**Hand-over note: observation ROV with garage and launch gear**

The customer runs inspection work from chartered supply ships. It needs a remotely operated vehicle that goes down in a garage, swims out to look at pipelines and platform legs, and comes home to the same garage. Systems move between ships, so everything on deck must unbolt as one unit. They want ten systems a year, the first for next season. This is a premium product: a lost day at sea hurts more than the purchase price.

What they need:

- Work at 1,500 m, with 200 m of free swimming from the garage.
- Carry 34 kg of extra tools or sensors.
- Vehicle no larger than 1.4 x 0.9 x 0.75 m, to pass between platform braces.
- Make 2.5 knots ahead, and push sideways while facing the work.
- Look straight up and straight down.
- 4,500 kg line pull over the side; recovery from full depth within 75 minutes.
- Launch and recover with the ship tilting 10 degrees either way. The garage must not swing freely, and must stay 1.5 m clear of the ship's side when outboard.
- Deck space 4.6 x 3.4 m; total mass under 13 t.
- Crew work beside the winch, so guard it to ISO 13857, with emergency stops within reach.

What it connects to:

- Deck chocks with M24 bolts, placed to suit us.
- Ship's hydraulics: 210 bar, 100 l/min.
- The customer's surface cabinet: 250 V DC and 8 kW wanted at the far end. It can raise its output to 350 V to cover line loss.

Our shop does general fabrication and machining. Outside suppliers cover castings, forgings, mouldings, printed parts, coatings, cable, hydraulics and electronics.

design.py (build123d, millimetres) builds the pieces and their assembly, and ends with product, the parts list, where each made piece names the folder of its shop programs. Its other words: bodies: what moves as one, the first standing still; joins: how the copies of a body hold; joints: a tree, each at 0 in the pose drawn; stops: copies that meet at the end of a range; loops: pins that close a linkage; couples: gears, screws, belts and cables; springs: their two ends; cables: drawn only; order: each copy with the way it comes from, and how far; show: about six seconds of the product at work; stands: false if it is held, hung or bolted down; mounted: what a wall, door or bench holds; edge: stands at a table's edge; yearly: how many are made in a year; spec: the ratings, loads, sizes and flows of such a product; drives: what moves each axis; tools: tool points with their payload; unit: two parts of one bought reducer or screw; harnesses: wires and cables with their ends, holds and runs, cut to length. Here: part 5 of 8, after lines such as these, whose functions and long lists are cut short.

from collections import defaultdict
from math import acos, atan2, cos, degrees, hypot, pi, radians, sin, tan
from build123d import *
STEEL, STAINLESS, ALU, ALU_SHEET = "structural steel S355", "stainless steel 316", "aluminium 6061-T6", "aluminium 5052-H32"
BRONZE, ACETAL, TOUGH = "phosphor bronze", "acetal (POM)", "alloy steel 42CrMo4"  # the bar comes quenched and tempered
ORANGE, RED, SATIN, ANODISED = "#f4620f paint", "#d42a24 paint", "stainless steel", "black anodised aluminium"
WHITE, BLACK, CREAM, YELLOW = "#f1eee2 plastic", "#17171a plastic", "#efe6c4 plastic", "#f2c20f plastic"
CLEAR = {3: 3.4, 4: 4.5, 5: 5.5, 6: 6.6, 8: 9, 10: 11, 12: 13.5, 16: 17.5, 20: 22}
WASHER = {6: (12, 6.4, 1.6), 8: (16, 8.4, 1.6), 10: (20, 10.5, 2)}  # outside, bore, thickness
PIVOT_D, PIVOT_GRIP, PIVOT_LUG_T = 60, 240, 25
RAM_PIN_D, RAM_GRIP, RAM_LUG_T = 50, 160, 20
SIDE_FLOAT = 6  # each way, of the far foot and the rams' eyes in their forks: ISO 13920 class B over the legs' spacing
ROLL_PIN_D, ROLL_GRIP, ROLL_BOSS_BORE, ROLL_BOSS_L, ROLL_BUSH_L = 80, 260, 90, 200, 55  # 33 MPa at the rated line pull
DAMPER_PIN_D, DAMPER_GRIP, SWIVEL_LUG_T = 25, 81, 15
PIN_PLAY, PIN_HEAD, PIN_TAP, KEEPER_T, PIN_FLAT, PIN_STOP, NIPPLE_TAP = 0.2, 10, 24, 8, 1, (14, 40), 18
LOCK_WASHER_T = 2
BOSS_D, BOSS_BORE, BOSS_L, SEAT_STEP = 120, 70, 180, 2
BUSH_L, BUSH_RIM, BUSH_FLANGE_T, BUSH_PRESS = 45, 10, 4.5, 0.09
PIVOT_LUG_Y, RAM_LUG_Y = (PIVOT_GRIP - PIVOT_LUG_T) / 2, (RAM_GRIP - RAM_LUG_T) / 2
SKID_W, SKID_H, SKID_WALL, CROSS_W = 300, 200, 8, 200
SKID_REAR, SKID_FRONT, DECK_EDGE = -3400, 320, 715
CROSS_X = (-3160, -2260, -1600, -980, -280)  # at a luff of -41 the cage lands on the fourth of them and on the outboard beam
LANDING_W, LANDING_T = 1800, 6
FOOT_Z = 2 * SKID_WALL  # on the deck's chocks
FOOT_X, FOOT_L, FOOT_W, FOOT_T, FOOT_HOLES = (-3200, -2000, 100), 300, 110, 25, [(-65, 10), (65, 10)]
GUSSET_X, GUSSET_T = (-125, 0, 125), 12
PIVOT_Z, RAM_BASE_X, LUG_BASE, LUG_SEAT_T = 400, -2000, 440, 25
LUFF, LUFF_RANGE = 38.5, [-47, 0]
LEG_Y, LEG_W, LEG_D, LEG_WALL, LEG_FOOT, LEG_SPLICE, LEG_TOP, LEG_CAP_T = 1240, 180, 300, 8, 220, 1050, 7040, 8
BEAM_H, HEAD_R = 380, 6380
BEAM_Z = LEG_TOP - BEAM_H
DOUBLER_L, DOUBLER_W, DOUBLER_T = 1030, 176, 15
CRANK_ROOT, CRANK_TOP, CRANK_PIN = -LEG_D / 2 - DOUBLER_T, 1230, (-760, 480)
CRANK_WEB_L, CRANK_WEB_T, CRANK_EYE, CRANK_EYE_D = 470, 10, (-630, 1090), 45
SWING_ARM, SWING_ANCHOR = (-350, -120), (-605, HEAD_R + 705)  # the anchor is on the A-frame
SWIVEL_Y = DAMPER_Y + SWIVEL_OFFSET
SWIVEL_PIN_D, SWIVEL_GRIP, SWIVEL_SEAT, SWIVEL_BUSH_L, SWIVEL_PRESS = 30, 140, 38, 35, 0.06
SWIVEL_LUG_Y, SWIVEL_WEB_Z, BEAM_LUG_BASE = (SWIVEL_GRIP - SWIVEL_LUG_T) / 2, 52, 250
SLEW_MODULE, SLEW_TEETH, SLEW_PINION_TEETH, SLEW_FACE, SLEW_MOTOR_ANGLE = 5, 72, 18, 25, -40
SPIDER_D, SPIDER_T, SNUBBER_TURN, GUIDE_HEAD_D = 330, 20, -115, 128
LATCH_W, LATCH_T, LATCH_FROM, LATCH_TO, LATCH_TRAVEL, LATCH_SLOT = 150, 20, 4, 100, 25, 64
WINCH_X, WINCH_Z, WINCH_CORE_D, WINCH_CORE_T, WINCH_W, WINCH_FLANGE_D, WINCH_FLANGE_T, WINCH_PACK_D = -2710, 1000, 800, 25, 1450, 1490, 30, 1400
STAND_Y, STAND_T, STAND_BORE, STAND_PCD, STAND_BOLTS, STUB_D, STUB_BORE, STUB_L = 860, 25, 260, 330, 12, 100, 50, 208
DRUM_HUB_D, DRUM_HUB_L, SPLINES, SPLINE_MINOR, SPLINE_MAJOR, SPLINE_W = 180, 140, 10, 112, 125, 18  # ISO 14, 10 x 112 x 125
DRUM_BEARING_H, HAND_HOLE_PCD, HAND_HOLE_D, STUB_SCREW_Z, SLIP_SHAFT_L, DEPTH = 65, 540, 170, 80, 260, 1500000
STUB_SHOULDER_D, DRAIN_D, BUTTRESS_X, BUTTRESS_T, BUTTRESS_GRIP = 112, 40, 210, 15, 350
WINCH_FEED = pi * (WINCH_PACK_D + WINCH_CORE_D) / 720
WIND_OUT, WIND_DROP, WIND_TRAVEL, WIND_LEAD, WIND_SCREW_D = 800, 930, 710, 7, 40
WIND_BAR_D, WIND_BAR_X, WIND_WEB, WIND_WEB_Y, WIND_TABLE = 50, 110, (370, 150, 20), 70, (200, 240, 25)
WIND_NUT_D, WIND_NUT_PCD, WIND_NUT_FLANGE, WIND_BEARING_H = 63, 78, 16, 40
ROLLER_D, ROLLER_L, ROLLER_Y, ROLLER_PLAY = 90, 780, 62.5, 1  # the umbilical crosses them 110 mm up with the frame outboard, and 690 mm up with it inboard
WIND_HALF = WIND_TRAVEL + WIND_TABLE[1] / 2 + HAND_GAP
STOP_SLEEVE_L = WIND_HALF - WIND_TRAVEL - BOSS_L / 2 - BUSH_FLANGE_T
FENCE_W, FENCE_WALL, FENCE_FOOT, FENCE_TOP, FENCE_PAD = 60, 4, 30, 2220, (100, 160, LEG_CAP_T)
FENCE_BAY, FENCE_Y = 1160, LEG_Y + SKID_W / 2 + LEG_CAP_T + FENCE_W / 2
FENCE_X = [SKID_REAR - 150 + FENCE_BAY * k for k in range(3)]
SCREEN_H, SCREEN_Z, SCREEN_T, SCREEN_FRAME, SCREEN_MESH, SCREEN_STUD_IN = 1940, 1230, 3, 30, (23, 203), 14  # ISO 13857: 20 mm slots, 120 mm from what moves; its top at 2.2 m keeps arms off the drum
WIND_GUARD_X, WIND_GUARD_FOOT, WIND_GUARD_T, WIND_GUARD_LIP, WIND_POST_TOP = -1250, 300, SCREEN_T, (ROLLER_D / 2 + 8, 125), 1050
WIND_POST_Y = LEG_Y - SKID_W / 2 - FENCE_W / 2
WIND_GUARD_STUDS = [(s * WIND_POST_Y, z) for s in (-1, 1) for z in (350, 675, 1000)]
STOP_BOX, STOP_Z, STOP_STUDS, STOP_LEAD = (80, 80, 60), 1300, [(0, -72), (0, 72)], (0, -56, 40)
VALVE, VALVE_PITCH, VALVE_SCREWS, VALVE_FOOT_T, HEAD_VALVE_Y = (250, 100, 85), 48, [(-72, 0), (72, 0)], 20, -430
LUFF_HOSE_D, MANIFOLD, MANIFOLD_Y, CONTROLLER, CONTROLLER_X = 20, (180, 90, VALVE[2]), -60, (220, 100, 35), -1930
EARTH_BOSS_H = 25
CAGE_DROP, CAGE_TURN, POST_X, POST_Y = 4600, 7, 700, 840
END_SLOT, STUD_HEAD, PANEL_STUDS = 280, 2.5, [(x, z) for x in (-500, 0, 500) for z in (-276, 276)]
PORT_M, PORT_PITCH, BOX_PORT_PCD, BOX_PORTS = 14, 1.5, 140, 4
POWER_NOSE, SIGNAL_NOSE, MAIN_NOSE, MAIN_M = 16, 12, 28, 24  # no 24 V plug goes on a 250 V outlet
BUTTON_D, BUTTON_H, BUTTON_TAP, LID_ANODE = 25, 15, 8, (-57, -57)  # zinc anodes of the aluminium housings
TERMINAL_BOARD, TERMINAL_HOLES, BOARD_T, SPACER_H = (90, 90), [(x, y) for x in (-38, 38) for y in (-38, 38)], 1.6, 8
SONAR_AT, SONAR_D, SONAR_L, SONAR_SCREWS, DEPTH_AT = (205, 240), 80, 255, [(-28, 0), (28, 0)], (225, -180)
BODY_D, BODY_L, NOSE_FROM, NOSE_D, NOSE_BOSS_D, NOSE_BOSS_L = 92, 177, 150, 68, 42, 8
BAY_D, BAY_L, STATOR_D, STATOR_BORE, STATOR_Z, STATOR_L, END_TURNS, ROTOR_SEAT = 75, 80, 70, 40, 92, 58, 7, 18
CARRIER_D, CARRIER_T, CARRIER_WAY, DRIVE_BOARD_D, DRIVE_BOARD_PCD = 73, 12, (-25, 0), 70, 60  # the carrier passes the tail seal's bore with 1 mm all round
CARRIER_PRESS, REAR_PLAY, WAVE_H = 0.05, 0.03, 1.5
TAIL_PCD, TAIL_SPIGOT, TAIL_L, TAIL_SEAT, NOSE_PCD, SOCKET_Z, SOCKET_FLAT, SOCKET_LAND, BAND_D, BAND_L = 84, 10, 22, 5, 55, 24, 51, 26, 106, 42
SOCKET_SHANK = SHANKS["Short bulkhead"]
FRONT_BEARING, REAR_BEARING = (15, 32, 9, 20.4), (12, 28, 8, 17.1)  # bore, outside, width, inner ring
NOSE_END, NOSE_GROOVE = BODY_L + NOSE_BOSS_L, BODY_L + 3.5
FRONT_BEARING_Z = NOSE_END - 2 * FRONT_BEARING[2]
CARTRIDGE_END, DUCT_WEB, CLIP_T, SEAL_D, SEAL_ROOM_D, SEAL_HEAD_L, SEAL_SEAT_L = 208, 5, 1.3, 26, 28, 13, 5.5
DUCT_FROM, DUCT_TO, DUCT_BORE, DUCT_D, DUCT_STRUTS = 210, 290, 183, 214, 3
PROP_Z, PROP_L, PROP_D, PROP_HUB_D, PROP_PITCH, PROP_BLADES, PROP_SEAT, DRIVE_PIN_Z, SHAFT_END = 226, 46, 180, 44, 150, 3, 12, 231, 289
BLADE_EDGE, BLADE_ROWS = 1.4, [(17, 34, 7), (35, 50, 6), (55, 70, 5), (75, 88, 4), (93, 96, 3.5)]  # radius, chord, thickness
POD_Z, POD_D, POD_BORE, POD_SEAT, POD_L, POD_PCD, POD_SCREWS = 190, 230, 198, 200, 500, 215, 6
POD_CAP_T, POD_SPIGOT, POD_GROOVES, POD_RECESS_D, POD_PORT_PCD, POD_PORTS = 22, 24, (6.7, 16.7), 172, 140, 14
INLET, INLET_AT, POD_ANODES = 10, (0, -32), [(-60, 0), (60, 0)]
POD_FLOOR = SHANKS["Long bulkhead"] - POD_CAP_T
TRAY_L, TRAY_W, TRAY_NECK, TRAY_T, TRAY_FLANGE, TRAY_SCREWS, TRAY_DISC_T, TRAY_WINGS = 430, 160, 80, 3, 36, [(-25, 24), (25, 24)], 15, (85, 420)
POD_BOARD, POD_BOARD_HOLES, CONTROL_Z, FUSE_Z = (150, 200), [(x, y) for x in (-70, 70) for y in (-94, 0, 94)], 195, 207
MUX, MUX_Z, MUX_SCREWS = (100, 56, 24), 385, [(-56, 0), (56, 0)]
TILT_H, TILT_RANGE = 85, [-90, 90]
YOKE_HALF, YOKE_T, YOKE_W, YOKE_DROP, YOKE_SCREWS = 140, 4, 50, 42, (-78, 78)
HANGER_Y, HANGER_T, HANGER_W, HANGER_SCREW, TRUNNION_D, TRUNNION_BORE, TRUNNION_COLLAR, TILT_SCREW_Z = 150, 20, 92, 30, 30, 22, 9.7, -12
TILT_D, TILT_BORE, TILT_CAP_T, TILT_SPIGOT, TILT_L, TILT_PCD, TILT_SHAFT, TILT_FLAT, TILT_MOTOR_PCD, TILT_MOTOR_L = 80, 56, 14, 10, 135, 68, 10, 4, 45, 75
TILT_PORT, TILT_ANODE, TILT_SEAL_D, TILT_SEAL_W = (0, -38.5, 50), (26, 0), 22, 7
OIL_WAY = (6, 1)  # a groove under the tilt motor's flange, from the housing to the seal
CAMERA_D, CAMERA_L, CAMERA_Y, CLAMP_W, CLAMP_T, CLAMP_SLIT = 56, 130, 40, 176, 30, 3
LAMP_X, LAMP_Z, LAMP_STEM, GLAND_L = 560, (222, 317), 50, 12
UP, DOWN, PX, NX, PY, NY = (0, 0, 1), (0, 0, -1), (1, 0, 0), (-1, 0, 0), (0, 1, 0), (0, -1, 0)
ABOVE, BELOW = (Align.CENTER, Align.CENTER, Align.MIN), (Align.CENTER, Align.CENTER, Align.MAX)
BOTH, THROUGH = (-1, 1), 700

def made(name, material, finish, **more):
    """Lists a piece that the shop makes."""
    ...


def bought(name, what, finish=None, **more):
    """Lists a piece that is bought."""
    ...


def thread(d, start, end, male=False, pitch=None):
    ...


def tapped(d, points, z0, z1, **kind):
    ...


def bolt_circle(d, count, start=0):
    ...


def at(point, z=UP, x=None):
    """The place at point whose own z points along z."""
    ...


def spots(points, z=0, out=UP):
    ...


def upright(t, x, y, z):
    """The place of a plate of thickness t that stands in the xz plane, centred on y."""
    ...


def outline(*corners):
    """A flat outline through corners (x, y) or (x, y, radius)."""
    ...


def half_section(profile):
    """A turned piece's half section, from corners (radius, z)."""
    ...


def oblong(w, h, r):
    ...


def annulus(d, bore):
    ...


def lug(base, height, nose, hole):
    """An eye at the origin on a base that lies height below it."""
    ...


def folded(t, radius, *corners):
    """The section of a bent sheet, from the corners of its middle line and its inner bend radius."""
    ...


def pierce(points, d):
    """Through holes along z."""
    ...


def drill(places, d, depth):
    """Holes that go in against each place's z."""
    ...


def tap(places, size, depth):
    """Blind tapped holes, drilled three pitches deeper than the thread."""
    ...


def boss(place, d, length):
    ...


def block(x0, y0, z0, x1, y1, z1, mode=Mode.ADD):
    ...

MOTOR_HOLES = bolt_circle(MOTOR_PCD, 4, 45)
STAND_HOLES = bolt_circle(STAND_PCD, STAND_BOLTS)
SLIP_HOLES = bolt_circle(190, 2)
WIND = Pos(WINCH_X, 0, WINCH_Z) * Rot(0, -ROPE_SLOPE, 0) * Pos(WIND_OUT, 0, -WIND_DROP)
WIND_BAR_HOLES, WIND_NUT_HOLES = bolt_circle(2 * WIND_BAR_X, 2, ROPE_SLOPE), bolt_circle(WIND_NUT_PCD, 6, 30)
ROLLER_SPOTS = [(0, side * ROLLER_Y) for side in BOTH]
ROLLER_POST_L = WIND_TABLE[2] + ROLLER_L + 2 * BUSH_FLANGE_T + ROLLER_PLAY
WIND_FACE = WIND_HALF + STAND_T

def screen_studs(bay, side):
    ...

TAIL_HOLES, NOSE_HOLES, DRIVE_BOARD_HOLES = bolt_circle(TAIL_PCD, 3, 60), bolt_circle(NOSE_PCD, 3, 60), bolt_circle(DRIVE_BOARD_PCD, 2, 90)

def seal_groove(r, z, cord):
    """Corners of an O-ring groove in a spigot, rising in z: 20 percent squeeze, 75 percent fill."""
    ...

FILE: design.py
PROP_END = PROP_Z + PROP_L


@made("Propeller shaft", STAINLESS, SATIN, threads=[thread(10, (0, 0, PROP_END - 0.5), (0, 0, SHAFT_END), True)])
def make_propeller_shaft():
    rear, front, rotor, seat = REAR_BEARING[0] / 2 + 0.005, FRONT_BEARING[0] / 2, ROTOR_SEAT / 2 - 0.02, PROP_SEAT / 2 - 0.05
    start = BAY_L - REAR_BEARING[2]
    with BuildPart() as shaft:
        revolve(half_section([(0, start), (rear - 0.5, start), (rear, start + 0.5), (rear, BAY_L), (8, BAY_L), (rotor, BAY_L + 1), (rotor, STATOR_Z + STATOR_L), (10, STATOR_Z + STATOR_L), (10, FRONT_BEARING_Z), (front, FRONT_BEARING_Z),
                              (front, NOSE_END), (6, NOSE_END), (6, NOSE_END + 1.35), (front, NOSE_END + 1.35), (front, PROP_Z - 1.5), (front - 0.5, PROP_Z), (seat, PROP_Z), (seat, PROP_END - 4),
                              (3.9, PROP_END - 4), (3.9, PROP_END - 0.5), (5, PROP_END - 0.5), (5, SHAFT_END - 1), (4, SHAFT_END), (0, SHAFT_END)]))
        drill([at((10, 0, DRIVE_PIN_Z), PX)], 4, 20)
    return shaft.part


@made("Propeller", "PA12", BLACK)
def make_propeller():
    with BuildPart() as blade:
        for radius, chord, thickness in BLADE_ROWS:
            pitched = Plane(Plane.YZ.offset(radius).location * Pos(0, PROP_L / 2 + 1) * Rot(0, 0, degrees(atan2(PROP_PITCH, 2 * pi * radius))))
            with BuildSketch(pitched):
                with BuildLine():
                    for s in BOTH:
                        ThreePointArc((-chord / 2, s * BLADE_EDGE / 2), (0, s * thickness / 2), (chord / 2, s * BLADE_EDGE / 2))
                        Line((s * chord / 2, -BLADE_EDGE / 2), (s * chord / 2, BLADE_EDGE / 2))
                make_face()
        loft()
        Cylinder(PROP_D / 2, PROP_L, align=ABOVE, mode=Mode.INTERSECT)
    with BuildPart() as propeller:
        Cylinder(PROP_HUB_D / 2, PROP_L, align=ABOVE, rotation=(0, 0, 60))
        with PolarLocations(0, PROP_BLADES):
            add(blade.part)
        Hole(PROP_SEAT / 2)
        block(-14.5, -2.1, 0, 14.5, 2.1, DRIVE_PIN_Z - PROP_Z + 2.5, Mode.SUBTRACT)
    return propeller.part


@made("Duct", "PA12", BLACK)
def make_duct():
    b, r, hub, web = DUCT_BORE / 2, DUCT_D / 2, NOSE_D / 2 + 0.2, CARTRIDGE_END + DUCT_WEB
    with BuildPart() as duct:
        revolve(half_section([(b + 9, DUCT_FROM, 4), (r + 0.5, DUCT_FROM, 3), (b + 6, DUCT_TO, 1), (b + 3, DUCT_TO, 1), (b, DUCT_TO - 20, 60), (b, DUCT_FROM + 16, 30)]))
        revolve(half_section([(hub, BODY_L + 4), (hub + 4, BODY_L + 4), (hub + 4, web, 3), (10, web), (10, CARTRIDGE_END), (hub, CARTRIDGE_END)]))
        for k in range(DUCT_STRUTS):
            extrude(Rot(0, 0, 360 * k / DUCT_STRUTS) * half_section([(hub + 1, BODY_L + 5), (b + 12, DUCT_FROM - 3), (b + 12, DUCT_FROM + 5), (b + 4, DUCT_FROM + 16), (hub + 1, web - 3)]), 3, both=True)
        pierce(NOSE_HOLES, CLEAR[4])
    return duct.part


THRUSTER_MOTOR = "frameless brushless motor 70 x 58, 250 V 1 kW, 5 N m in oil, with Hall sensors"


@bought("Stator", THRUSTER_MOTOR, "copper", grams=1100)
def make_stator():
    r, b = STATOR_D / 2, STATOR_BORE / 2
    with BuildPart() as stator:
        revolve(half_section([(b, 0), (b + 1, 0), (b + 1, -5, 2), (31, -5, 2), (31, 0), (r, 0), (r, STATOR_L), (31, STATOR_L), (31, STATOR_L + 5, 2), (b + 1, STATOR_L + 5, 2), (b + 1, STATOR_L), (b, STATOR_L)]))
    return stator.part


@bought("Rotor", THRUSTER_MOTOR, "steel", grams=410)
def make_rotor():
    with BuildPart() as rotor:
        extrude(annulus(STATOR_BORE - 1.2, ROTOR_SEAT), STATOR_L)
    return rotor.part


def bearing_ring(size, outer):
    bore, outside, width, race = size
    with BuildPart() as ring:
        extrude(annulus(outside, race) if outer else annulus(race, bore), width)
        if outer:
            drill([at((0, 0, 0), DOWN), at((0, 0, width))], outside - 5, 0.3)
    return ring.part


@bought("Front bearing outer", "BEARING 6002")
def make_front_bearing_outer():
    return bearing_ring(FRONT_BEARING, True)


@bought("Front bearing inner", "BEARING 6002")
def make_front_bearing_inner():
    return bearing_ring(FRONT_BEARING, False)


@bought("Rear bearing outer", "BEARING 6001")
def make_rear_bearing_outer():
    return bearing_ring(REAR_BEARING, True)


@bought("Rear bearing inner", "BEARING 6001")
def make_rear_bearing_inner():
    """Clearance C3, 11 to 25 microns, of which the fit on the shaft takes 8."""
    return bearing_ring(REAR_BEARING, False)


@bought("Shaft clip", "DIN6799 12", SATIN, material=STAINLESS)
def make_shaft_clip():
    with BuildPart() as clip:
        extrude(annulus(23, 12), CLIP_T)
        block(0, -5.2, 0, 12, 5.2, CLIP_T, Mode.SUBTRACT)
    return clip.part


@bought("Shaft seal", "mechanical face seal 15 x 26 x 13, rotary head: carbon face, NBR bellows, 316 spring, 6 bar", "black rubber", material="rubber NBR", grams=14)
def make_shaft_seal():
    """At its working length, backed by the shaft's clip: oil lies outside its face, and the sea inside."""
    s, r = FRONT_BEARING[0] / 2, SEAL_D / 2
    with BuildPart() as head:
        revolve(half_section([(s, 0), (r, 0), (r, SEAL_HEAD_L - 2), (r - 2, SEAL_HEAD_L - 2), (r - 2, SEAL_HEAD_L), (s + 1.5, SEAL_HEAD_L), (s + 1.5, 6), (s, 6)]))
    return head.part


@bought("Seal seat", "ceramic seat 17 x 26 x 5.5 of a mechanical face seal, in its NBR cup", WHITE, material="rubber NBR", grams=6)
def make_seal_seat():
    with BuildPart() as seat:
        extrude(annulus(SEAL_D, FRONT_BEARING[0] + 2), SEAL_SEAT_L)
    return seat.part


@bought("Wave washer", "bearing preload wave washer 23 x 27.5, 3 free, 40 N at 1.5", "steel", grams=0.5)
def make_wave_washer():
    with BuildPart() as washer:
        extrude(annulus(REAR_BEARING[1] - 0.5, REAR_BEARING[1] - 5), WAVE_H)
    return washer.part


@bought("Drive pin", "ISO2338 4x28", SATIN, material=STAINLESS)
def make_drive_pin():
    with BuildPart() as dowel:
        Cylinder(2, 28, align=ABOVE)
        chamfer(dowel.edges().filter_by(GeomType.CIRCLE), 0.4)
    return dowel.part


@made("Drive board", "FR4", "green")
def make_drive_board():
    with BuildPart() as board:
        Cylinder(DRIVE_BOARD_D / 2, BOARD_T, align=ABOVE)
        extrude(Pos(-DRIVE_BOARD_D / 2, 0) * oblong(28, 13, 4), BOARD_T, mode=Mode.SUBTRACT)  # way of the stator's leads
        pierce(DRIVE_BOARD_HOLES, 3.2)
    return board.part


# ---- Electronics pod: one atmosphere inside, 151 bar outside

POD_HOLES, POD_PORT_HOLES = bolt_circle(POD_PCD, POD_SCREWS), bolt_circle(POD_PORT_PCD, POD_PORTS, 180 / POD_PORTS)
POD_PORT_HOLES[INLET] = INLET_AT


@made("Pod tube", ALU, ANODISED)
def make_pod_tube():
    end = [(POD_BORE / 2, POD_SPIGOT + 4), (POD_SEAT / 2, POD_SPIGOT + 2), (POD_SEAT / 2, 2), (POD_SEAT / 2 + 1, 0), (POD_D / 2, 0)]
    with BuildPart() as tube:
        revolve(half_section(end + [(r, POD_L - z) for r, z in end[::-1]]))
        tap(spots(POD_HOLES, 0, DOWN) + spots(POD_HOLES, POD_L), 6, 16)
    return tube.part


def pod_cap():
    r, s = POD_D / 2, POD_SEAT / 2 - 0.05  # H8/f7
    grooves = [corner for z in POD_GROOVES for corner in seal_groove(s, z, 4)]
    revolve(half_section([(0, -POD_CAP_T), (r - 1, -POD_CAP_T), (r, 1 - POD_CAP_T), (r, 0), (s, 0), *grooves, (s, POD_SPIGOT - 2), (s - 1, POD_SPIGOT), (POD_RECESS_D / 2, POD_SPIGOT), (POD_RECESS_D / 2, POD_FLOOR), (0, POD_FLOOR)]))
    pierce(POD_HOLES, CLEAR[6])


@made("Connector cap", ALU, ANODISED)
def make_connector_cap():
    with BuildPart() as cap:
        pod_cap()
        pierce(POD_PORT_HOLES, PORT_M)
        pierce([INLET_AT], MAIN_M)
        tap(spots(TRAY_SCREWS, POD_FLOOR), 5, 11)
    return cap.part


@made("Blank cap", ALU, ANODISED)
def make_blank_cap():
    with BuildPart() as cap:
        pod_cap()
        tap([at((0, 0, -POD_CAP_T), DOWN)], 8, 16)  # vacuum port
        Hole(2)
        tap(spots(POD_ANODES, -POD_CAP_T, DOWN), 6, BUTTON_TAP)
    return cap.part


CONTROL_PLACE = at((0, TRAY_T / 2, CONTROL_Z), PY)
FUSE_PLACE = at((0, -TRAY_T / 2, FUSE_Z), NY, NX)
MUX_PLACE = at((0, TRAY_T / 2, MUX_Z), PY)
TRAY_FROM, TRAY_TO = POD_FLOOR + TRAY_T / 2, POD_FLOOR + TRAY_L - TRAY_T / 2
TRAY_FOLD = (TRAY_T, 1.5 * TRAY_T, (TRAY_FLANGE, TRAY_FROM), (0, TRAY_FROM), (0, TRAY_TO), (TRAY_FLANGE, TRAY_TO))


@made("Card tray", ALU_SHEET, "aluminium")
def make_card_tray():
    with BuildPart() as tray:
        extrude(Plane.YZ * folded(*TRAY_FOLD), TRAY_NECK / 2, both=True)
        block(-TRAY_W / 2, -TRAY_T / 2, TRAY_WINGS[0], TRAY_W / 2, TRAY_T / 2, TRAY_WINGS[1])
        pierce(TRAY_SCREWS, CLEAR[5])
        drill([place * Pos(x, y) for place, holes in ((CONTROL_PLACE, POD_BOARD_HOLES), (FUSE_PLACE, POD_BOARD_HOLES), (MUX_PLACE, MUX_SCREWS)) for x, y in holes], 3, TRAY_T)
    return tray.part


@made("Tray disc", ACETAL, WHITE)
def make_tray_disc():
    with BuildPart() as disc:
        Cylinder(POD_BORE / 2 - 0.5, TRAY_DISC_T, align=ABOVE)
        pierce(bolt_circle(130, 4), 40)
        pierce(TRAY_SCREWS, 5)
    return disc.part


def pod_board():
    with BuildPart() as board:
        extrude(oblong(*POD_BOARD, 3), BOARD_T)
        pierce(POD_BOARD_HOLES, 3.2)
    return board.part


@made("Control board", "FR4", "green")
def make_control_board():
    return pod_board()


@made("Fuse board", "FR4", "green")
def make_fuse_board():
    return pod_board()


@bought("Board rest", "self-adhesive nylon board support 8 x 8", WHITE, material="PA6", grams=0.5)
def make_board_rest():
    with BuildPart() as rest:
        revolve(half_section([(0, 0), (6, 0), (6, 1.5), (2, 1.5), (2, SPACER_H), (0, SPACER_H)]))
    return rest.part


@bought("Video multiplexer", "fibre-optic multiplexer, 4 video channels and RS-485, 24 V 5 W", "aluminium", grams=220)
def make_video_multiplexer():
    with BuildPart() as unit:
        extrude(oblong(*MUX[:2], 3), MUX[2])
        extrude(oblong(MUX[0] + 24, 20, 3), 3)
        pierce(MUX_SCREWS, CLEAR[3])
    return unit.part


# ---- Tilt platform: z is the tilt axis in its turned pieces

TILT_HOLES, TILT_MOTOR_HOLES = bolt_circle(TILT_PCD, 3, -90), bolt_circle(TILT_MOTOR_PCD, 2)
YOKE_SIDE = [(YOKE_HALF - YOKE_T / 2, -YOKE_DROP - YOKE_T / 2), (YOKE_HALF - YOKE_T / 2, 22)]
YOKE_FOLD = (YOKE_T, 1.25 * YOKE_T, *[(-x, y) for x, y in YOKE_SIDE[::-1]], *YOKE_SIDE)


@made("Tilt hanger", ACETAL, BLACK)
def make_tilt_hanger():
    top, half = TILT_H, HANGER_W / 2
    with BuildPart() as hanger:
        extrude(outline((-half, -half, 40), (half, -half, 40), (half, top), (-half, top)), HANGER_T)
        Hole(TRUNNION_D / 2)
        pierce(TILT_HOLES, CLEAR[5])
        tap([at((s * HANGER_SCREW, top, HANGER_T / 2), PY) for s in BOTH], 8, 24)
    return hanger.part


@made("Tilt yoke", STAINLESS, SATIN)
def make_tilt_yoke():
    """x is the tilt axis, y up."""
    with BuildPart() as yoke:
        extrude(folded(*YOKE_FOLD), YOKE_W / 2, both=True)
        drill([at((s * YOKE_HALF, 0, 0), (s, 0, 0)) for s in BOTH], TRUNNION_D + 0.2, YOKE_T)
        drill([at((x, -YOKE_DROP, 0), PY) for x in YOKE_SCREWS], CLEAR[6], YOKE_T)
    return yoke.part


def trunnion(bore, start):
    r, end = TRUNNION_D / 2 - 0.08, HANGER_Y + HANGER_T - YOKE_HALF - 1
    revolve(half_section([(bore / 2 + 0.5, start), (r, start), (r, 0), (19, 0), (19, TRUNNION_COLLAR), (r, TRUNNION_COLLAR), (r, end - 1), (r - 1, end), (bore / 2 + 0.5, end), (bore / 2, end - 0.5), (bore / 2, start + 0.5)]))


@made("Drive trunnion", STAINLESS, SATIN)
def make_drive_trunnion():
    with BuildPart() as part:
        trunnion(TILT_SHAFT, TILT_SCREW_Z - 8)
        drill([at((TRUNNION_D / 2, 0, TILT_SCREW_Z), PX)], 6, TRUNNION_D / 2)
    return part.part


@made("Cable trunnion", STAINLESS, SATIN)
def make_cable_trunnion():
    with BuildPart() as part:
        trunnion(TRUNNION_BORE, -YOKE_T - 4)
    return part.part


@made("Tilt cap", ALU, ANODISED)
def make_tilt_cap():
    s, seat, floor = TILT_BORE / 2 - 0.03, TILT_SEAL_D / 2, TILT_SEAL_W + 1 - TILT_CAP_T
    with BuildPart() as cap:
        revolve(half_section([(seat + 0.5, -TILT_CAP_T), (TILT_D / 2, -TILT_CAP_T), (TILT_D / 2, 0), (s, 0), *seal_groove(s, TILT_SPIGOT / 2, 3), (s, TILT_SPIGOT - 1), (s - 0.5, TILT_SPIGOT), (6, TILT_SPIGOT), (6, floor), (seat, floor), (seat, 0.5 - TILT_CAP_T)]))
        pierce(TILT_HOLES, CLEAR[5])
        tap(spots(TILT_MOTOR_HOLES, TILT_SPIGOT), 3, 8)
        block(-OIL_WAY[0] / 2, -TILT_D / 2, TILT_SPIGOT - OIL_WAY[1], OIL_WAY[0] / 2, TILT_D / 2, TILT_SPIGOT, Mode.SUBTRACT)
    return cap.part


@made("Tilt housing", ALU, ANODISED)
def make_tilt_housing():
    r, b = TILT_D / 2, TILT_BORE / 2
    with BuildPart() as housing:
        revolve(half_section([(b + 0.7, 0), (r, 0), (r, TILT_L - 3), (r - 3, TILT_L), (0, TILT_L), (0, TILT_L - SOCKET_SHANK), (b, TILT_L - SOCKET_SHANK), (b, 1.5)]))
        Hole(PORT_M / 2)
        block(-20, TILT_PORT[1], TILT_PORT[2] - SOCKET_LAND / 2, 20, -r, TILT_PORT[2] + SOCKET_LAND / 2, Mode.SUBTRACT)
        drill([at(TILT_PORT, NY)], 10, 14)
        tap(spots(TILT_HOLES, 0, DOWN), 5, 13)
        tap(spots([TILT_ANODE], TILT_L), 6, BUTTON_TAP)
    return housing.part


TILT_MOTOR = "geared motor 24 V 15 W, 400:1 self-locking, 10 N m, with potentiometer"
TILT_SHAFT_L = TILT_SPIGOT + TILT_CAP_T + HANGER_T + HANGER_Y - YOKE_HALF - TILT_SCREW_Z + 7


@bought("Tilt motor", TILT_MOTOR, "steel", grams=380)
def make_tilt_motor():
    with BuildPart() as motor:
        Cylinder(26.5, 4, align=ABOVE)
        Cylinder(18, TILT_MOTOR_L, align=ABOVE)
        pierce(TILT_MOTOR_HOLES, CLEAR[3])
        drill([at((0, 0, 0), DOWN)], TILT_SHAFT + 0.06, 20)
    return motor.part


@bought("Tilt motor shaft", TILT_MOTOR, SATIN, grams=60)
def make_tilt_motor_shaft():
    with BuildPart() as shaft:
        boss(at((0, 0, -TILT_SHAFT_L)), TILT_SHAFT - 0.02, TILT_SHAFT_L + 20)
        block(TILT_FLAT, -5, -TILT_SHAFT_L, 6, 5, 16 - TILT_SHAFT_L, Mode.SUBTRACT)
    return shaft.part


@bought("Tilt seal", "rotary lip seal 10 x 22 x 7", "black rubber", material="rubber NBR", grams=4)
def make_tilt_seal():
    """Its lip faces the oil and its heel the sea, so it bears the compensator's 0.5 bar at any depth."""
    s, r = TILT_SHAFT / 2, TILT_SEAL_D / 2
    with BuildPart() as seal:
        revolve(half_section([(s + 0.6, 0), (r, 0), (r, TILT_SEAL_W), (r - 1.5, TILT_SEAL_W), (r - 1.5, 1.5), (s + 2, 1.5), (s + 1.5, 6), (s, 6), (s, 5)]))
    return seal.part


@made("Camera clamp", ACETAL, BLACK)
def make_camera_clamp():
    with BuildPart() as clamp:
        extrude(oblong(CLAMP_W, 2 * YOKE_DROP, 4), CLAMP_T)
        pierce([(s * CAMERA_Y, 0) for s in BOTH], CAMERA_D)
        for s in BOTH:
            block(s * CAMERA_Y, -CLAMP_SLIT / 2, 0, s * CLAMP_W / 2, CLAMP_SLIT / 2, CLAMP_T, Mode.SUBTRACT)
        under = [at((x, -YOKE_DROP, CLAMP_T / 2), NY) for x in YOKE_SCREWS]
        drill(under, 6, 2 * YOKE_DROP)
        drill(under, CLEAR[6], YOKE_DROP + 13)
    return clamp.part


CAMERA_NAME = "subsea colour camera 24 V 4 W, 3000 m, with its socket"
LAMP_NAME = "subsea LED lamp 250 V 150 W, for a supply of up to 400 V, dimmable, 3000 m, with swivel stem and moulded lead"


@bought("Camera", CAMERA_NAME, ANODISED, grams=700)
def make_camera():
    r, end = CAMERA_D / 2, CAMERA_L / 2
    with BuildPart() as camera:
        revolve(half_section([(0, -end), (14, -end, 3), (14, 20 - end), (r, 20 - end, 4), (r, end - 20), (r + 3, end - 20), (r + 3, end, 2), (22, end), (22, end - 8), (0, end - 8)]))
    return camera.part


@bought("Camera port", CAMERA_NAME, "clear", material="glass", grams=25)
def make_camera_port():
    with BuildPart() as port:
        boss(at((0, 0, CAMERA_L / 2 - 8)), 44, 6)
    return port.part


@bought("Lamp", LAMP_NAME, ANODISED, grams=750, threads=[thread(8, (0, 0, 0), (0, 0, 18))])
def make_lamp():
    """Its stem stands on z = 0 and it shines along x."""
    with BuildPart() as lamp:
        revolve(at((0, 0, LAMP_STEM), PX) * half_section([(0, -62), (7, -62), (8, -50), (26, -50, 5), (26, 12), (38, 26), (38, 48, 2), (31, 48), (31, 40), (0, 40)]), Axis((0, 0, LAMP_STEM), PX))
        Cylinder(10, LAMP_STEM, align=ABOVE)
        drill([at((0, 0, 0), DOWN)], 8, 18)
    return lamp.part


@bought("Lamp glass", LAMP_NAME, "clear", material="glass", grams=45)
def make_lamp_glass():
    with BuildPart() as glass:
        boss(at((40, 0, LAMP_STEM), PX), 62, 6)
    return glass.part


@bought("Sonar", "scanning sonar 24 V 8 W, RS-485, with its socket", ANODISED, grams=2400, threads=tapped(6, SONAR_SCREWS, 0, 14))
def make_sonar():
    r = SONAR_D / 2
    with BuildPart() as sonar:
        revolve(half_section([(0, 0), (r, 0), (r, SONAR_L - 60), (r - 3, SONAR_L - 57), (r - 3, SONAR_L, 16), (0, SONAR_L)]))
        drill(spots(SONAR_SCREWS, 0, DOWN), 6, 14)
    return sonar.part


@bought("Depth gauge", "pressure sensor 160 bar, 0.1 percent, 24 V, RS-485, with moulded lead", ANODISED, grams=350, threads=[thread(8, (0, 0, 0), (0, 0, 18))])
def make_depth_gauge():
    with BuildPart() as gauge:
        revolve(half_section([(4, 0), (20, 0), (20, 60), (12, 66), (12, 75), (2, 75), (2, 68), (0, 68), (0, 18), (4, 18)]))
        boss(at((0, 30, 25), NY), 12, 14)
    return gauge.part


# ---- Assembly: where each copy stands, what it moves with, what holds it and when it goes in

PLACES, BODIES, JOINS, ORDER = defaultdict(list), defaultdict(list), [], []


def place_of(copy):
    piece, _, number = copy.rpartition("-")
    return PLACES[piece][int(number) - 1]


def point(frame, p=(0, 0, 0)):
    return tuple(round(v, 3) for v in (frame * Pos(*p)).position)


def way(frame, direction=UP):
    return tuple(round(v, 6) for v in (frame * Pos(*direction)).position - frame.position)


class Bench:
    """A sub-assembly, built up in a frame of its own. Without a name it is the product itself."""

    def __init__(self, name, frame, body, travel):
        self.name, self.frame, self.body, self.travel = name, frame, body, travel
        self.steps = [] if name else ORDER

    def on(self, frame, body=None, travel=None):
        """The same sub-assembly, measured from another frame or for another body."""
        other = Bench(self.name, frame, body or self.body, travel or self.travel)
        other.steps = self.steps
        return other

    def copy(self, piece, place, body=None):
        PLACES[piece].append(self.frame * place)
        name = f"{piece}-{len(PLACES[piece])}"
        BODIES[body or self.body].append(name)
        return name

    def step(self, names, side, travel=None):
        """side: the way it comes from, a list of moves from its place outward, or how it is made in place."""
        if isinstance(side, str):
            how = {"in_place": side}
        elif isinstance(side, list):
            how = {"path": [way(self.frame, move) for move in side]}
        else:
            how = {"from": way(self.frame, side), "travel": travel or self.travel}
        self.steps.append({"put": names, **(how if any("put" in step for step in self.steps) else {})})

    def put(self, piece, places, side=UP, travel=None, body=None, **joins):
        """Puts one copy, or a list of copies that don't touch, from that side; joins: kind=[copies]."""
        many = isinstance(places, list)
        names = [self.copy(piece, place, body) for place in (places if many else [places])]
        self.step(names, side, travel)
        for kind, others in joins.items():
            join(kind, names, others)
        return names if many else names[0]

    def unit(self, parts, side=UP, travel=None):
        """Puts the parts (piece, place, body) of one bought unit together."""
        names = [self.copy(*part) for part in parts]
        self.step(names, side, travel)
        return names

    def fit(self, group, side=UP, travel=None):
        self.steps.append({"group": group.name, "steps": group.steps})
        self.step(["@" + group.name], side, travel)

    def fasten(self, kind, size, length, places, body=None, beside=None, washer=False):
        """A4-70 screws, with thread locker where they end in metal, or self-locking nuts. beside: the further moves of their way out; a number is a radial one."""
        label = f"M{size}x{length}" if length else f"M{size}"
        bought(f"{kind} {label}", f"{STANDARD[kind]} {label}", SATIN, material=STAINLESS)
        travel = (length or 1.5 * size) + 4
        if washer:
            self.fasten("Washer", size, 0, places, body)
            places = [place * Pos(0, 0, WASHER[size][2]) for place in places]
        if beside is None:
            return self.put(f"{kind} {label}", places, way(places[0]), travel, body)
        sideways = lambda place: [move if isinstance(move, tuple) else Vector(*point(place)[:2]).normalized() * move for move in beside]
        return [self.put(f"{kind} {label}", place, [way(place, (0, 0, travel)), *sideways(place)], body=body) for place in places]

    def oring(self, bore, cord, z, spigot, side=UP):
        """An O-ring, stretched into its groove"""
        bought(f"Oring {bore}x{cord}", f"ORING {bore}x{cord}", material="rubber NBR")
        return self.put(f"Oring {bore}x{cord}", Pos(0, 0, z), side, 40, press=[spigot])

    def pin(self, piece, centre, side, body=None):
        """A headed pin from that side, drawn tight by a keeper and a bolt from the other."""
        d, grip, keeper = PINS[piece]
        far = tuple(-v for v in side)
        axis = at(centre, far)
        name = self.put(piece, axis * Pos(0, 0, -grip / 2), side, grip + 10, body)
        self.put(keeper, axis * Pos(0, 0, grip / 2), far, 30, body)
        self.fasten("Bolt", 12, 25, [axis * Pos(0, 0, grip / 2 + KEEPER_T)], body)
        if piece not in DRY_PINS:
            self.put("Grease nipple", axis * at((0, 0, -grip / 2 - PIN_HEAD), DOWN), side, 20, body)
        return name

    def shaft_end(self, place, body):
        """A keeper on a keyed shaft that turns both ways; wedge washers lock its bolt."""
        self.put("Small keeper", place, way(place), body=body)
        self.put("Lock washer", place * Pos(0, 0, KEEPER_T), way(place), body=body)
        self.fasten("Bolt", 12, 25, [place * Pos(0, 0, KEEPER_T + LOCK_WASHER_T)], body)

    def pin_stop(self, piece, centre, side, lug):
        """Welds a stop on the lug that the pin's head will lie on."""
        d, grip, _ = PINS[piece]
        axis = at(point(self.frame, centre), -Vector(way(self.frame, side)))
        self.on(WORLD).put("Pin stop", axis * Pos(d / 2 + PIN_FLAT + 0.8 + PIN_STOP[0] / 2, 0, -grip / 2 - PIN_HEAD), way(self.frame, side), 20, weld=[lug])

    def bushes(self, centre, axis, width, seats, piece="Pivot bush"):
        outs = [tuple(side * v for v in axis) for side in BOTH]
        return [self.put(piece, at(centre, out) * Pos(0, 0, width / 2), out, 70, press=[seat]) for out, seat in zip(outs, seats)]


PINS = {"Pivot pin": (PIVOT_D, PIVOT_GRIP, "Pin keeper"), "Long pivot pin": (PIVOT_D, PIVOT_GRIP + 2 * SIDE_FLOAT, "Pin keeper"), "Roll pin": (ROLL_PIN_D, ROLL_GRIP, "Roll keeper"),
        "Load pin": (PIVOT_D, PIVOT_GRIP, "Axle cap"), "Ram pin": (RAM_PIN_D, RAM_GRIP, "Pin keeper"), "Damper pin": (DAMPER_PIN_D, DAMPER_GRIP, "Small keeper"),
        "Swivel pin": (SWIVEL_PIN_D, SWIVEL_GRIP, "Small keeper")}
DRY_PINS = ("Ram pin", "Damper pin")
FOOT_PINS = {-1: "Pivot pin", 1: "Long pivot pin"}  # the near foot locates the frame, the far one floats
STANDARD = {"Bolt": "ISO4017", "Screw": "ISO4762", "Grub": "ISO4026", "Nut": "ISO7040", "Washer": "ISO7089"}


def join(kind, names, others):
    JOINS.extend([name, other, kind] for name in names for other in others)


def copies(piece, shape):
    return [place * shape for place in PLACES[piece]]


WORLD = Location()
FRAME = Pos(0, 0, PIVOT_Z) * Rot(0, LUFF, 0)
HEAD = Pos(*point(FRAME, (0, 0, HEAD_R)))
SLEW = HEAD * Rot(0, 0, SLEW_MOTOR_ANGLE)
SNUBBER = HEAD * Rot(0, 0, SNUBBER_TURN)
CAGE = HEAD * Pos(0, 0, -CAGE_DROP) * Rot(0, 0, CAGE_TURN)
WINCH = Pos(WINCH_X, 0, WINCH_Z)
JOINTS, LOOPS = [], []
JAWS = {"latch": WORLD, "second latch": Rot(0, 0, 180)}
LATCH_OPEN = dict.fromkeys(JAWS, LATCH_TRAVEL)
SKID_VALVE, HEAD_VALVE = at((CROSS_X[2], 0, SKID_H), UP, PY), FRAME * at((0, HEAD_VALVE_Y, BEAM_Z), DOWN, PY)
RAM_TEE, DECK_CONTROL = at((CROSS_X[2] - CROSS_W / 2, MANIFOLD_Y, SKID_H / 2), NX, PY), at((CONTROLLER_X, SKID_W / 2 - LEG_Y, SKID_H / 2), PY)


def joint(name, kind, on, moves, frame, centre=(0, 0, 0), axis=UP, **more):
    JOINTS.append({"name": name, "type": kind, "on": on, "moves": moves, "at": point(frame, centre), "axis": way(frame, axis), **more})

# Skid
ship = Bench(None, WORLD, "skid", 600)
skid_beams = [ship.put("Skid beam", at((SKID_REAR, LEG_Y, SKID_H / 2), PX))]
crosses = ship.put("Skid cross", [at((x, SKID_W / 2 - LEG_Y, SKID_H / 2), PY) for x in CROSS_X], weld=skid_beams)
skid_beams.insert(0, ship.put("Skid beam", at((SKID_REAR, -LEG_Y, SKID_H / 2), PX), weld=crosses))
skid_ends = []
for x in (SKID_FRONT + CROSS_W / 2, SKID_REAR - CROSS_W / 2):
    skid_ends.append(ship.put("Skid end", at((x, -LEG_Y - SKID_W / 2, SKID_H / 2), PY), weld=skid_beams))
    skid_caps = ship.put("Skid cap", [at((x, side * (LEG_Y + SKID_W / 2), SKID_H / 2), (0, side, 0), (-side, 0, 0)) for side in BOTH], weld=skid_ends[-1:])
deck_feet = []
for side, beam in zip(BOTH, skid_beams):
    for x in FOOT_X:
        deck_feet.append(ship.put("Deck foot", at((x, side * (LEG_Y + SKID_W / 2 + FOOT_W / 2), FOOT_Z), UP, (side, 0, 0)), weld=[beam]))
        ship.put("Foot gusset", [at((x + dx - side * GUSSET_T / 2, side * (LEG_Y + SKID_W / 2), FOOT_Z + FOOT_T), (side, 0, 0)) for dx in GUSSET_X], weld=[beam, deck_feet[-1]])
    for kind, piece, x, t, head_side in (("Pivot", FOOT_PINS[side], 0, PIVOT_LUG_T, side), ("Ram", "Ram pin", RAM_BASE_X, RAM_LUG_T, -1)):
        seat = ship.put("Lug seat", Pos(x, side * LEG_Y, SKID_H), weld=[beam])
        lugs = ship.put(f"{kind} lug", [upright(t, x, side * LEG_Y + s * (PINS[piece][1] - t) / 2, PIVOT_Z) for s in BOTH], weld=[seat])
        ship.pin_stop(piece, (x, side * LEG_Y, PIVOT_Z), (0, head_side, 0), lugs[head_side > 0])
for x, bearers in zip(CROSS_X[3:], (crosses[3:], [crosses[4], skid_ends[0]])):
    ship.put("Landing plate", Pos(x + (CROSS_X[4] - CROSS_X[3]) / 2, 0, SKID_H - 3 * SKID_WALL - LANDING_T), weld=bearers)
winch_stands = ship.put("Winch stand", [upright(STAND_T, WINCH_X, side * STAND_Y, WINCH_Z) for side in BOTH], weld=crosses[:2])
for side, beam, stand in zip(BOTH, skid_beams, winch_stands):
    seat = ship.put("Lug seat", Pos(WINCH_X, side * LEG_Y, SKID_H), weld=[beam])
    ship.put("Stand buttress", [at((WINCH_X + s * BUTTRESS_X - side * BUTTRESS_T / 2, side * (STAND_Y + STAND_T / 2), SKID_H + LUG_SEAT_T), (side, 0, 0)) for s in BOTH], (0, side, 0), weld=[seat, stand])
wind_stands = ship.put("Traverse stand", [upright(STAND_T, WIND.position.X, side * (WIND_HALF + STAND_T / 2), WIND.position.Z) for side in BOTH], weld=crosses[2:3])
ship.put("Valve foot", [SKID_VALVE, RAM_TEE], weld=crosses[2:3])
ship.put("Valve foot", DECK_CONTROL, weld=skid_beams[:1])
wind_clamps, winch_clamps = (ship.put(piece, [at((CROSS_X[1] + 35, side * y, SKID_H), UP, PY) for y in (400, 550)], weld=crosses[1:2]) for side, piece in zip(BOTH, ("Twin clamp", "Bundle clamp")))
ram_clamps = [ship.put("Twin clamp", [at((CROSS_X[2], side * y, SKID_H), UP, PY) for y in (500, 600)], weld=crosses[2:3]) for side in BOTH]
feed_clamps = [ship.put("Twin clamp", at((CROSS_X[2] + CROSS_W / 2, 560, SKID_H - 50), PX), weld=crosses[2:3])]
feed_clamps += [ship.put("Twin clamp", Pos(x, y, SKID_H), weld=[cross]) for x, y, cross in zip(CROSS_X[3:], (990, 950), crosses[3:])]
sensor_clamps = [ship.put("Lead clamp", at(p, out, run), out, 60, weld=[seat]) for seat, p, out, run in (
    (crosses[1], (CROSS_X[1], -980, SKID_H), UP, PX), (winch_stands[0], (WINCH_X + 305, -STAND_Y - STAND_T / 2, 560), NY, UP), (wind_stands[0], (CROSS_X[2], -WIND_FACE, 450), NY, UP),
    (crosses[2], (CROSS_X[2] - CROSS_W / 2, -700, SKID_H / 2), NX, PY))]
GUARDS, stop_clamps = [], {}


def studs_for(piece, place, groups, pose=Pos(0, 0, STUD_HEAD)):
    """Welds on the studs, as (post, points), of what is bolted to the fence once the machinery is in."""
    for post, points in groups:
        ship.on(place).put("Weld stud", spots(points), UP, 30, weld=[post])
    GUARDS.append((piece, place, pose, [p for _, points in groups for p in points]))


rear_post = ship.put("Rear post", Pos(FENCE_X[0], 0, SKID_H), weld=skid_ends[-1:])
guard_posts = [ship.put("Guard post", Pos(WIND_GUARD_X - FENCE_W / 2, side * WIND_POST_Y, FENCE_FOOT), weld=[beam]) for side, beam in zip(BOTH, skid_beams)]
GUARD_SEAT = at((WIND_GUARD_X, 0, 0), PX)
studs_for("Wind guard", GUARD_SEAT, [(post, [(y, z) for y, z in WIND_GUARD_STUDS if side * y > 0]) for side, post in zip(BOTH, guard_posts)], GUARD_SEAT.inverse() * at((0, 0, 0), NY))
for side, beam, cap in zip(BOTH, skid_beams, skid_caps):
    out = (0, side, 0)
    pads = [cap, *ship.put("Post pad", [at((x, side * (LEG_Y + SKID_W / 2), SKID_H / 2), out) for x in FENCE_X[1:]], out, weld=[beam])]
    fence_posts = [ship.put("Fence post", Pos(x, side * FENCE_Y, FENCE_FOOT), out, weld=[pad]) for x, pad in zip(FENCE_X, pads)]
    for x, pair in zip(FENCE_X, zip(fence_posts, fence_posts[1:])):
        studs_for("Side screen", at((x + FENCE_BAY / 2, side * (FENCE_Y + FENCE_W / 2), SCREEN_Z), out), [(post, screen_studs(FENCE_BAY, s)) for s, post in zip(BOTH, pair)])
    studs_for("Rear screen", at((FENCE_X[0] - FENCE_W / 2, side * FENCE_Y / 2, SCREEN_Z), NX, out), [(post, screen_studs(FENCE_Y, s)) for s, post in zip(BOTH, (rear_post, fence_posts[0]))])
    studs_for("Stop button", at((FENCE_X[2] + FENCE_W / 2, side * FENCE_Y, STOP_Z), PX), [(fence_posts[2], STOP_STUDS)])
    stop_clamps[side] = [ship.put("Lead clamp", at(p, face, run), face, 60, weld=[seat]) for seat, p, face, run in (
        (fence_posts[2], (FENCE_X[2] + FENCE_W / 2, side * FENCE_Y, 750), PX, UP), (beam, (FENCE_X[2] + 50, side * (LEG_Y + 50), SKID_H), UP, PY), (crosses[2], (CROSS_X[2], side * 1040, SKID_H), UP, PX))]
stop_clamps[1] += ship.put("Lead clamp", [at((CROSS_X[1] + CROSS_W / 2, y, SKID_H / 2), PX) for y in (600, 0, -600)], PX, 60, weld=crosses[1:2])
EARTH = Pos(SKID_REAR - CROSS_W / 2, -LEG_Y, SKID_H)
ship.put("Earth boss", EARTH, weld=skid_ends[-1:])
ship.fasten("Bolt", 10, 16, [EARTH * Pos(0, 0, EARTH_BOSS_H)], washer=True)  # takes the bond to the hull

# Winch
drum = Bench("winch drum", WINCH, "winch drum", 300)
core = drum.put("Winch core", at((0, -WINCH_W / 2, 0), PY))
flange = drum.put("Winch flange", at((0, -WINCH_W / 2, 0), NY), NY, weld=[core])
stub = drum.put("Winch stub", at((0, -WINCH_W / 2, 0), NY), NY, weld=[flange])
driven = Bench("drive flange", WINCH * at((0, WINCH_W / 2, 0), PY), "winch drum", 200)
flange = driven.put("Drive flange", WORLD)
driven.put("Drum hub", Pos(0, 0, WINCH_FLANGE_T - DRUM_HUB_L), DOWN, weld=[flange])
drum.fit(driven, PY)
join("weld", [flange], [core])
umbilical_store = drum.put("Umbilical store", at((0, -WINCH_W / 2, 0), PY), "wound", linked=[core])
ship.fit(drum, [(0, 90, 0), (0, 0, 1200)])
drive_end, ring_end = (ship.on(WINCH * at((0, side * (STAND_Y + STAND_T / 2), 0), (0, side, 0)), travel=200) for side in (1, -1))
winch_drive = drive_end.unit([("Winch drive", WORLD, "skid"), ("Winch drive hub", WORLD, "winch drum")], travel=300)
join("press", ring_end.unit([("Drum bearing", WORLD, "skid"), ("Drum bearing ring", WORLD, "winch drum")])[1:], [stub])
drive_end.fasten("Bolt", 20, 60, spots(STAND_HOLES, 35))
ring_end.fasten("Bolt", 20, 60, spots(STAND_HOLES[::2], 35))
slip_ring = ring_end.unit([("Slip ring", Pos(0, 0, DRUM_BEARING_H), "skid"), ("Slip ring rotor", Pos(0, 0, DRUM_BEARING_H), "winch drum")])
ship.on(place_of(stub), "winch drum").fasten("Grub", 10, 20, [at((0, STUB_BORE / 2 + 20, STUB_SCREW_Z), PY)], beside=[(0, 20, 0)])
ring_end.fasten("Bolt", 10, 30, spots(SLIP_HOLES, DRUM_BEARING_H + 12))
root_plug = ring_end.put("Hybrid elbow", at((0, 0, DRUM_BEARING_H - SLIP_SHAFT_L), DOWN), [(0, 0, -20), (HAND_HOLE_PCD / 2, 0, 0), (0, 0, 170), (600, 0, 0)], body="winch drum")  # through a hand hole
joint("winch", "hinge", "skid", "winch drum", WINCH, axis=NY, range=[0, DEPTH / WINCH_FEED], after=LATCH_OPEN)

# Level wind
carriage = Bench("carriage", WIND, "carriage", 200)
wind_table = carriage.put("Carriage table", Pos(0, 0, WIND_WEB[1] / 2))
webs = carriage.put("Carriage web", [upright(WIND_WEB[2], 0, s * WIND_WEB_Y, 0) for s in BOTH], DOWN, weld=[wind_table])
slides = carriage.put("Pivot boss", [at((s * WIND_BAR_X, -BOSS_L / 2, 0), PY) for s in BOTH], PY, weld=webs)
carriage.put("Roller post", spots(ROLLER_SPOTS, WIND_WEB[1] / 2), weld=[wind_table])
slide_bushes = [carriage.bushes((s * WIND_BAR_X, 0, 0), PY, BOSS_L, [seat, seat], "Carriage bush") for s, seat in zip(BOTH, slides)]
for spot, name in zip(spots(ROLLER_SPOTS, WIND_WEB[1] / 2 + WIND_TABLE[2] + BUSH_FLANGE_T), ("near roller", "far roller")):
    roller = Bench(name, WIND * spot, name, 100)
    roller.bushes((0, 0, ROLLER_L / 2), UP, ROLLER_L, [roller.put("Roller", WORLD)] * 2, "Carriage bush")
    carriage.fit(roller, UP, ROLLER_POST_L)
    joint(name, "hinge", "carriage", name, WIND * spot, (0, 0, ROLLER_L / 2))
carriage.put("Roller bridge", Pos(0, 0, WIND_WEB[1] / 2 + ROLLER_POST_L))
carriage.fasten("Bolt", 12, 25, spots(ROLLER_SPOTS, WIND_WEB[1] / 2 + ROLLER_POST_L + KEEPER_T))
on_web = carriage.on(WIND * at((0, WIND_WEB_Y + WIND_WEB[2] / 2, 0), PY))
lead_nut = on_web.put("Lead nut", WORLD)
on_web.fasten("Screw", 8, 30, spots(WIND_NUT_HOLES, WIND_NUT_FLANGE))
carriage.put("Traverse bar", [at((s * WIND_BAR_X, -WIND_HALF, 0), PY) for s in BOTH], PY, 1100, "skid")
stop_sleeves = []
for side in BOTH:
    on_bars = [at((s * WIND_BAR_X, side * WIND_HALF, 0), (0, -side, 0), UP) for s in BOTH]
    stop_sleeves.append(carriage.put("Stop sleeve", on_bars, (0, side, 0), body="skid")[0])
    carriage.fasten("Grub", 8, 12, [place * at((WIND_BAR_D / 2 + 12, 0, STOP_SLEEVE_L / 2), PX) for place in on_bars], "skid")
ship.fit(carriage, (1, 0, 1))
motor_end, thrust_end = (ship.on(at(WIND.position, (0, side, 0)) * Pos(0, 0, WIND_FACE), travel=100) for side in BOTH)
for side, outside in zip(BOTH, (motor_end, thrust_end)):
    outside.fasten("Bolt", 16, 45, spots([(x, -side * y) for x, y in WIND_BAR_HOLES]))
lead_screw = thrust_end.put("Lead screw", Pos(0, 0, -WIND_FACE), DOWN, 2000, "lead screw")
thrust_end.unit([("Traverse bearing", WORLD, "skid"), ("Traverse bearing ring", WORLD, "lead screw")])
thrust_end.shaft_end(Pos(0, 0, WIND_BEARING_H), "lead screw")
wind_motor = motor_end.unit([("Traverse motor", WORLD, "skid"), ("Traverse motor shaft", WORLD, "lead screw")])
for outside in (motor_end, thrust_end):
    for spot in spots(MOTOR_HOLES, -STAND_T, DOWN):  # between screw and bar
        place = WIND.inverse() * outside.frame * spot
        ship.on(WIND).fasten("Bolt", 8, 35, [place], beside=[(WIND_BAR_X / 2 * (1 if place.position.X > -WIND_SCREW_D / 2 else -1) - place.position.X, 0, 0), (0, 0, 130), (500, 0, 0)])
joint("level wind", "slide", "skid", "carriage", WIND, axis=PY, range=[-WIND_TRAVEL, WIND_TRAVEL])
joint("lead screw", "hinge", "skid", "lead screw", WIND, axis=PY)

# A-frame
frame = Bench("A-frame", FRAME, "A-frame", 600)
top_beam = frame.put("Top beam", at((0, LEG_W / 2 - LEG_Y, BEAM_Z + BEAM_H / 2), PY))
legs, foot_bosses = [], []
for side in BOTH:
    y = side * LEG_Y
    leg = frame.put("Leg", Pos(0, y, LEG_SPLICE), (0, side, 0), weld=[top_beam])
    leg_root = frame.put("Leg root", Pos(0, y, LEG_FOOT), DOWN, weld=[leg])
    frame.put("Leg cap", Pos(0, y, LEG_TOP), weld=[leg])
    sole = frame.put("Leg cap", Pos(0, y, LEG_FOOT - LEG_CAP_T), DOWN, weld=[leg_root])
    doubler = frame.put("Leg doubler", at((-LEG_D / 2, y, LEG_FOOT + DOUBLER_L / 2), NX), NX, weld=[leg, leg_root])
    cranks = frame.put("Crank plate", [upright(RAM_LUG_T, 0, y + s * RAM_LUG_Y, 0) for s in BOTH], NX, weld=[doubler, sole])
    frame.pin_stop("Ram pin", (CRANK_PIN[0], y, CRANK_PIN[1]), NY, cranks[0])
    frame.put("Crank web", Pos(CRANK_ROOT - CRANK_WEB_L / 2, y, CRANK_TOP - 2 * CRANK_WEB_T), NX, 700, weld=cranks)
    foot_bosses.append(frame.put("Pivot boss", at((0, y - BOSS_L / 2, 0), PY), (0, side, 0), weld=cranks))
    legs.append(leg)
hanging = lambda t, y: upright(t, 0, y, HEAD_R) * Rot(0, 0, 180)
lugs = frame.put("Head lug", [hanging(PIVOT_LUG_T, s * PIVOT_LUG_Y) for s in BOTH], DOWN, weld=[top_beam])
frame.pin_stop("Pivot pin", (0, 0, HEAD_R), NY, lugs[0])
for side in BOTH:
    y = side * SWIVEL_Y
    web = frame.put("Swivel web", at((-SWIVEL_LUG_T / 2, y, (HEAD_R + SWIVEL_WEB_Z + BEAM_Z) / 2), PX), DOWN, weld=[top_beam])
    lugs = frame.put("Swivel lug", [hanging(SWIVEL_LUG_T, y + s * side * SWIVEL_LUG_Y) for s in BOTH], DOWN, weld=[top_beam, web])
    frame.pin_stop("Swivel pin", (0, y, HEAD_R), (0, -side, 0), lugs[0])
lugs = frame.put("Anchor lug", [upright(RAM_LUG_T, SWING_ANCHOR[0], s * RAM_LUG_Y, SWING_ANCHOR[1]) for s in BOTH], NX, weld=[top_beam])
frame.pin_stop("Ram pin", (SWING_ANCHOR[0], 0, SWING_ANCHOR[1]), PY, lugs[1])
frame.on(HEAD_VALVE).put("Valve foot", WORLD, weld=[top_beam])
feed_clamps += frame.put("Twin clamp", [at((LEG_D / 2, LEG_Y - 40, LEG_SPLICE + 100 + 1300 * k), PX, UP) for k in range(5)], PX, weld=legs[1:])
feed_clamps += frame.put("Twin clamp", [at((LEG_D / 2, y, BEAM_Z + 220), PX) for y in (750, -450)], PX, weld=[top_beam])
damper_clamps = frame.put("Twin clamp", [at((LEG_D / 2, y, BEAM_Z + 60), PX) for y in (-800, -920, -150, 920)], PX, weld=[top_beam])
swing_clamps = frame.put("Twin clamp", [at((-LEG_D / 2, HEAD_VALVE_Y, BEAM_Z + z), NX, UP) for z in (60, 160)], NX, weld=[top_beam])
for side, seat in zip(BOTH, foot_bosses):
    frame.bushes((0, side * LEG_Y, 0), PY, BOSS_L, [seat, seat])
ship.fit(frame)
for side in BOTH:
    ship.pin(FOOT_PINS[side], (0, side * LEG_Y, PIVOT_Z), (0, side, 0))
joint("luff", "hinge", "skid", "A-frame", FRAME, axis=PY, range=LUFF_RANGE)

# Cross link
link = Bench("cross link", HEAD, "cross link", 300)
swing_boss = link.put("Pivot boss", at((0, -BOSS_L / 2, 0), PY))
link_plate = link.put("Link plate", upright(RAM_LUG_T, 0, RAM_LUG_Y, 0), PY, weld=[swing_boss])
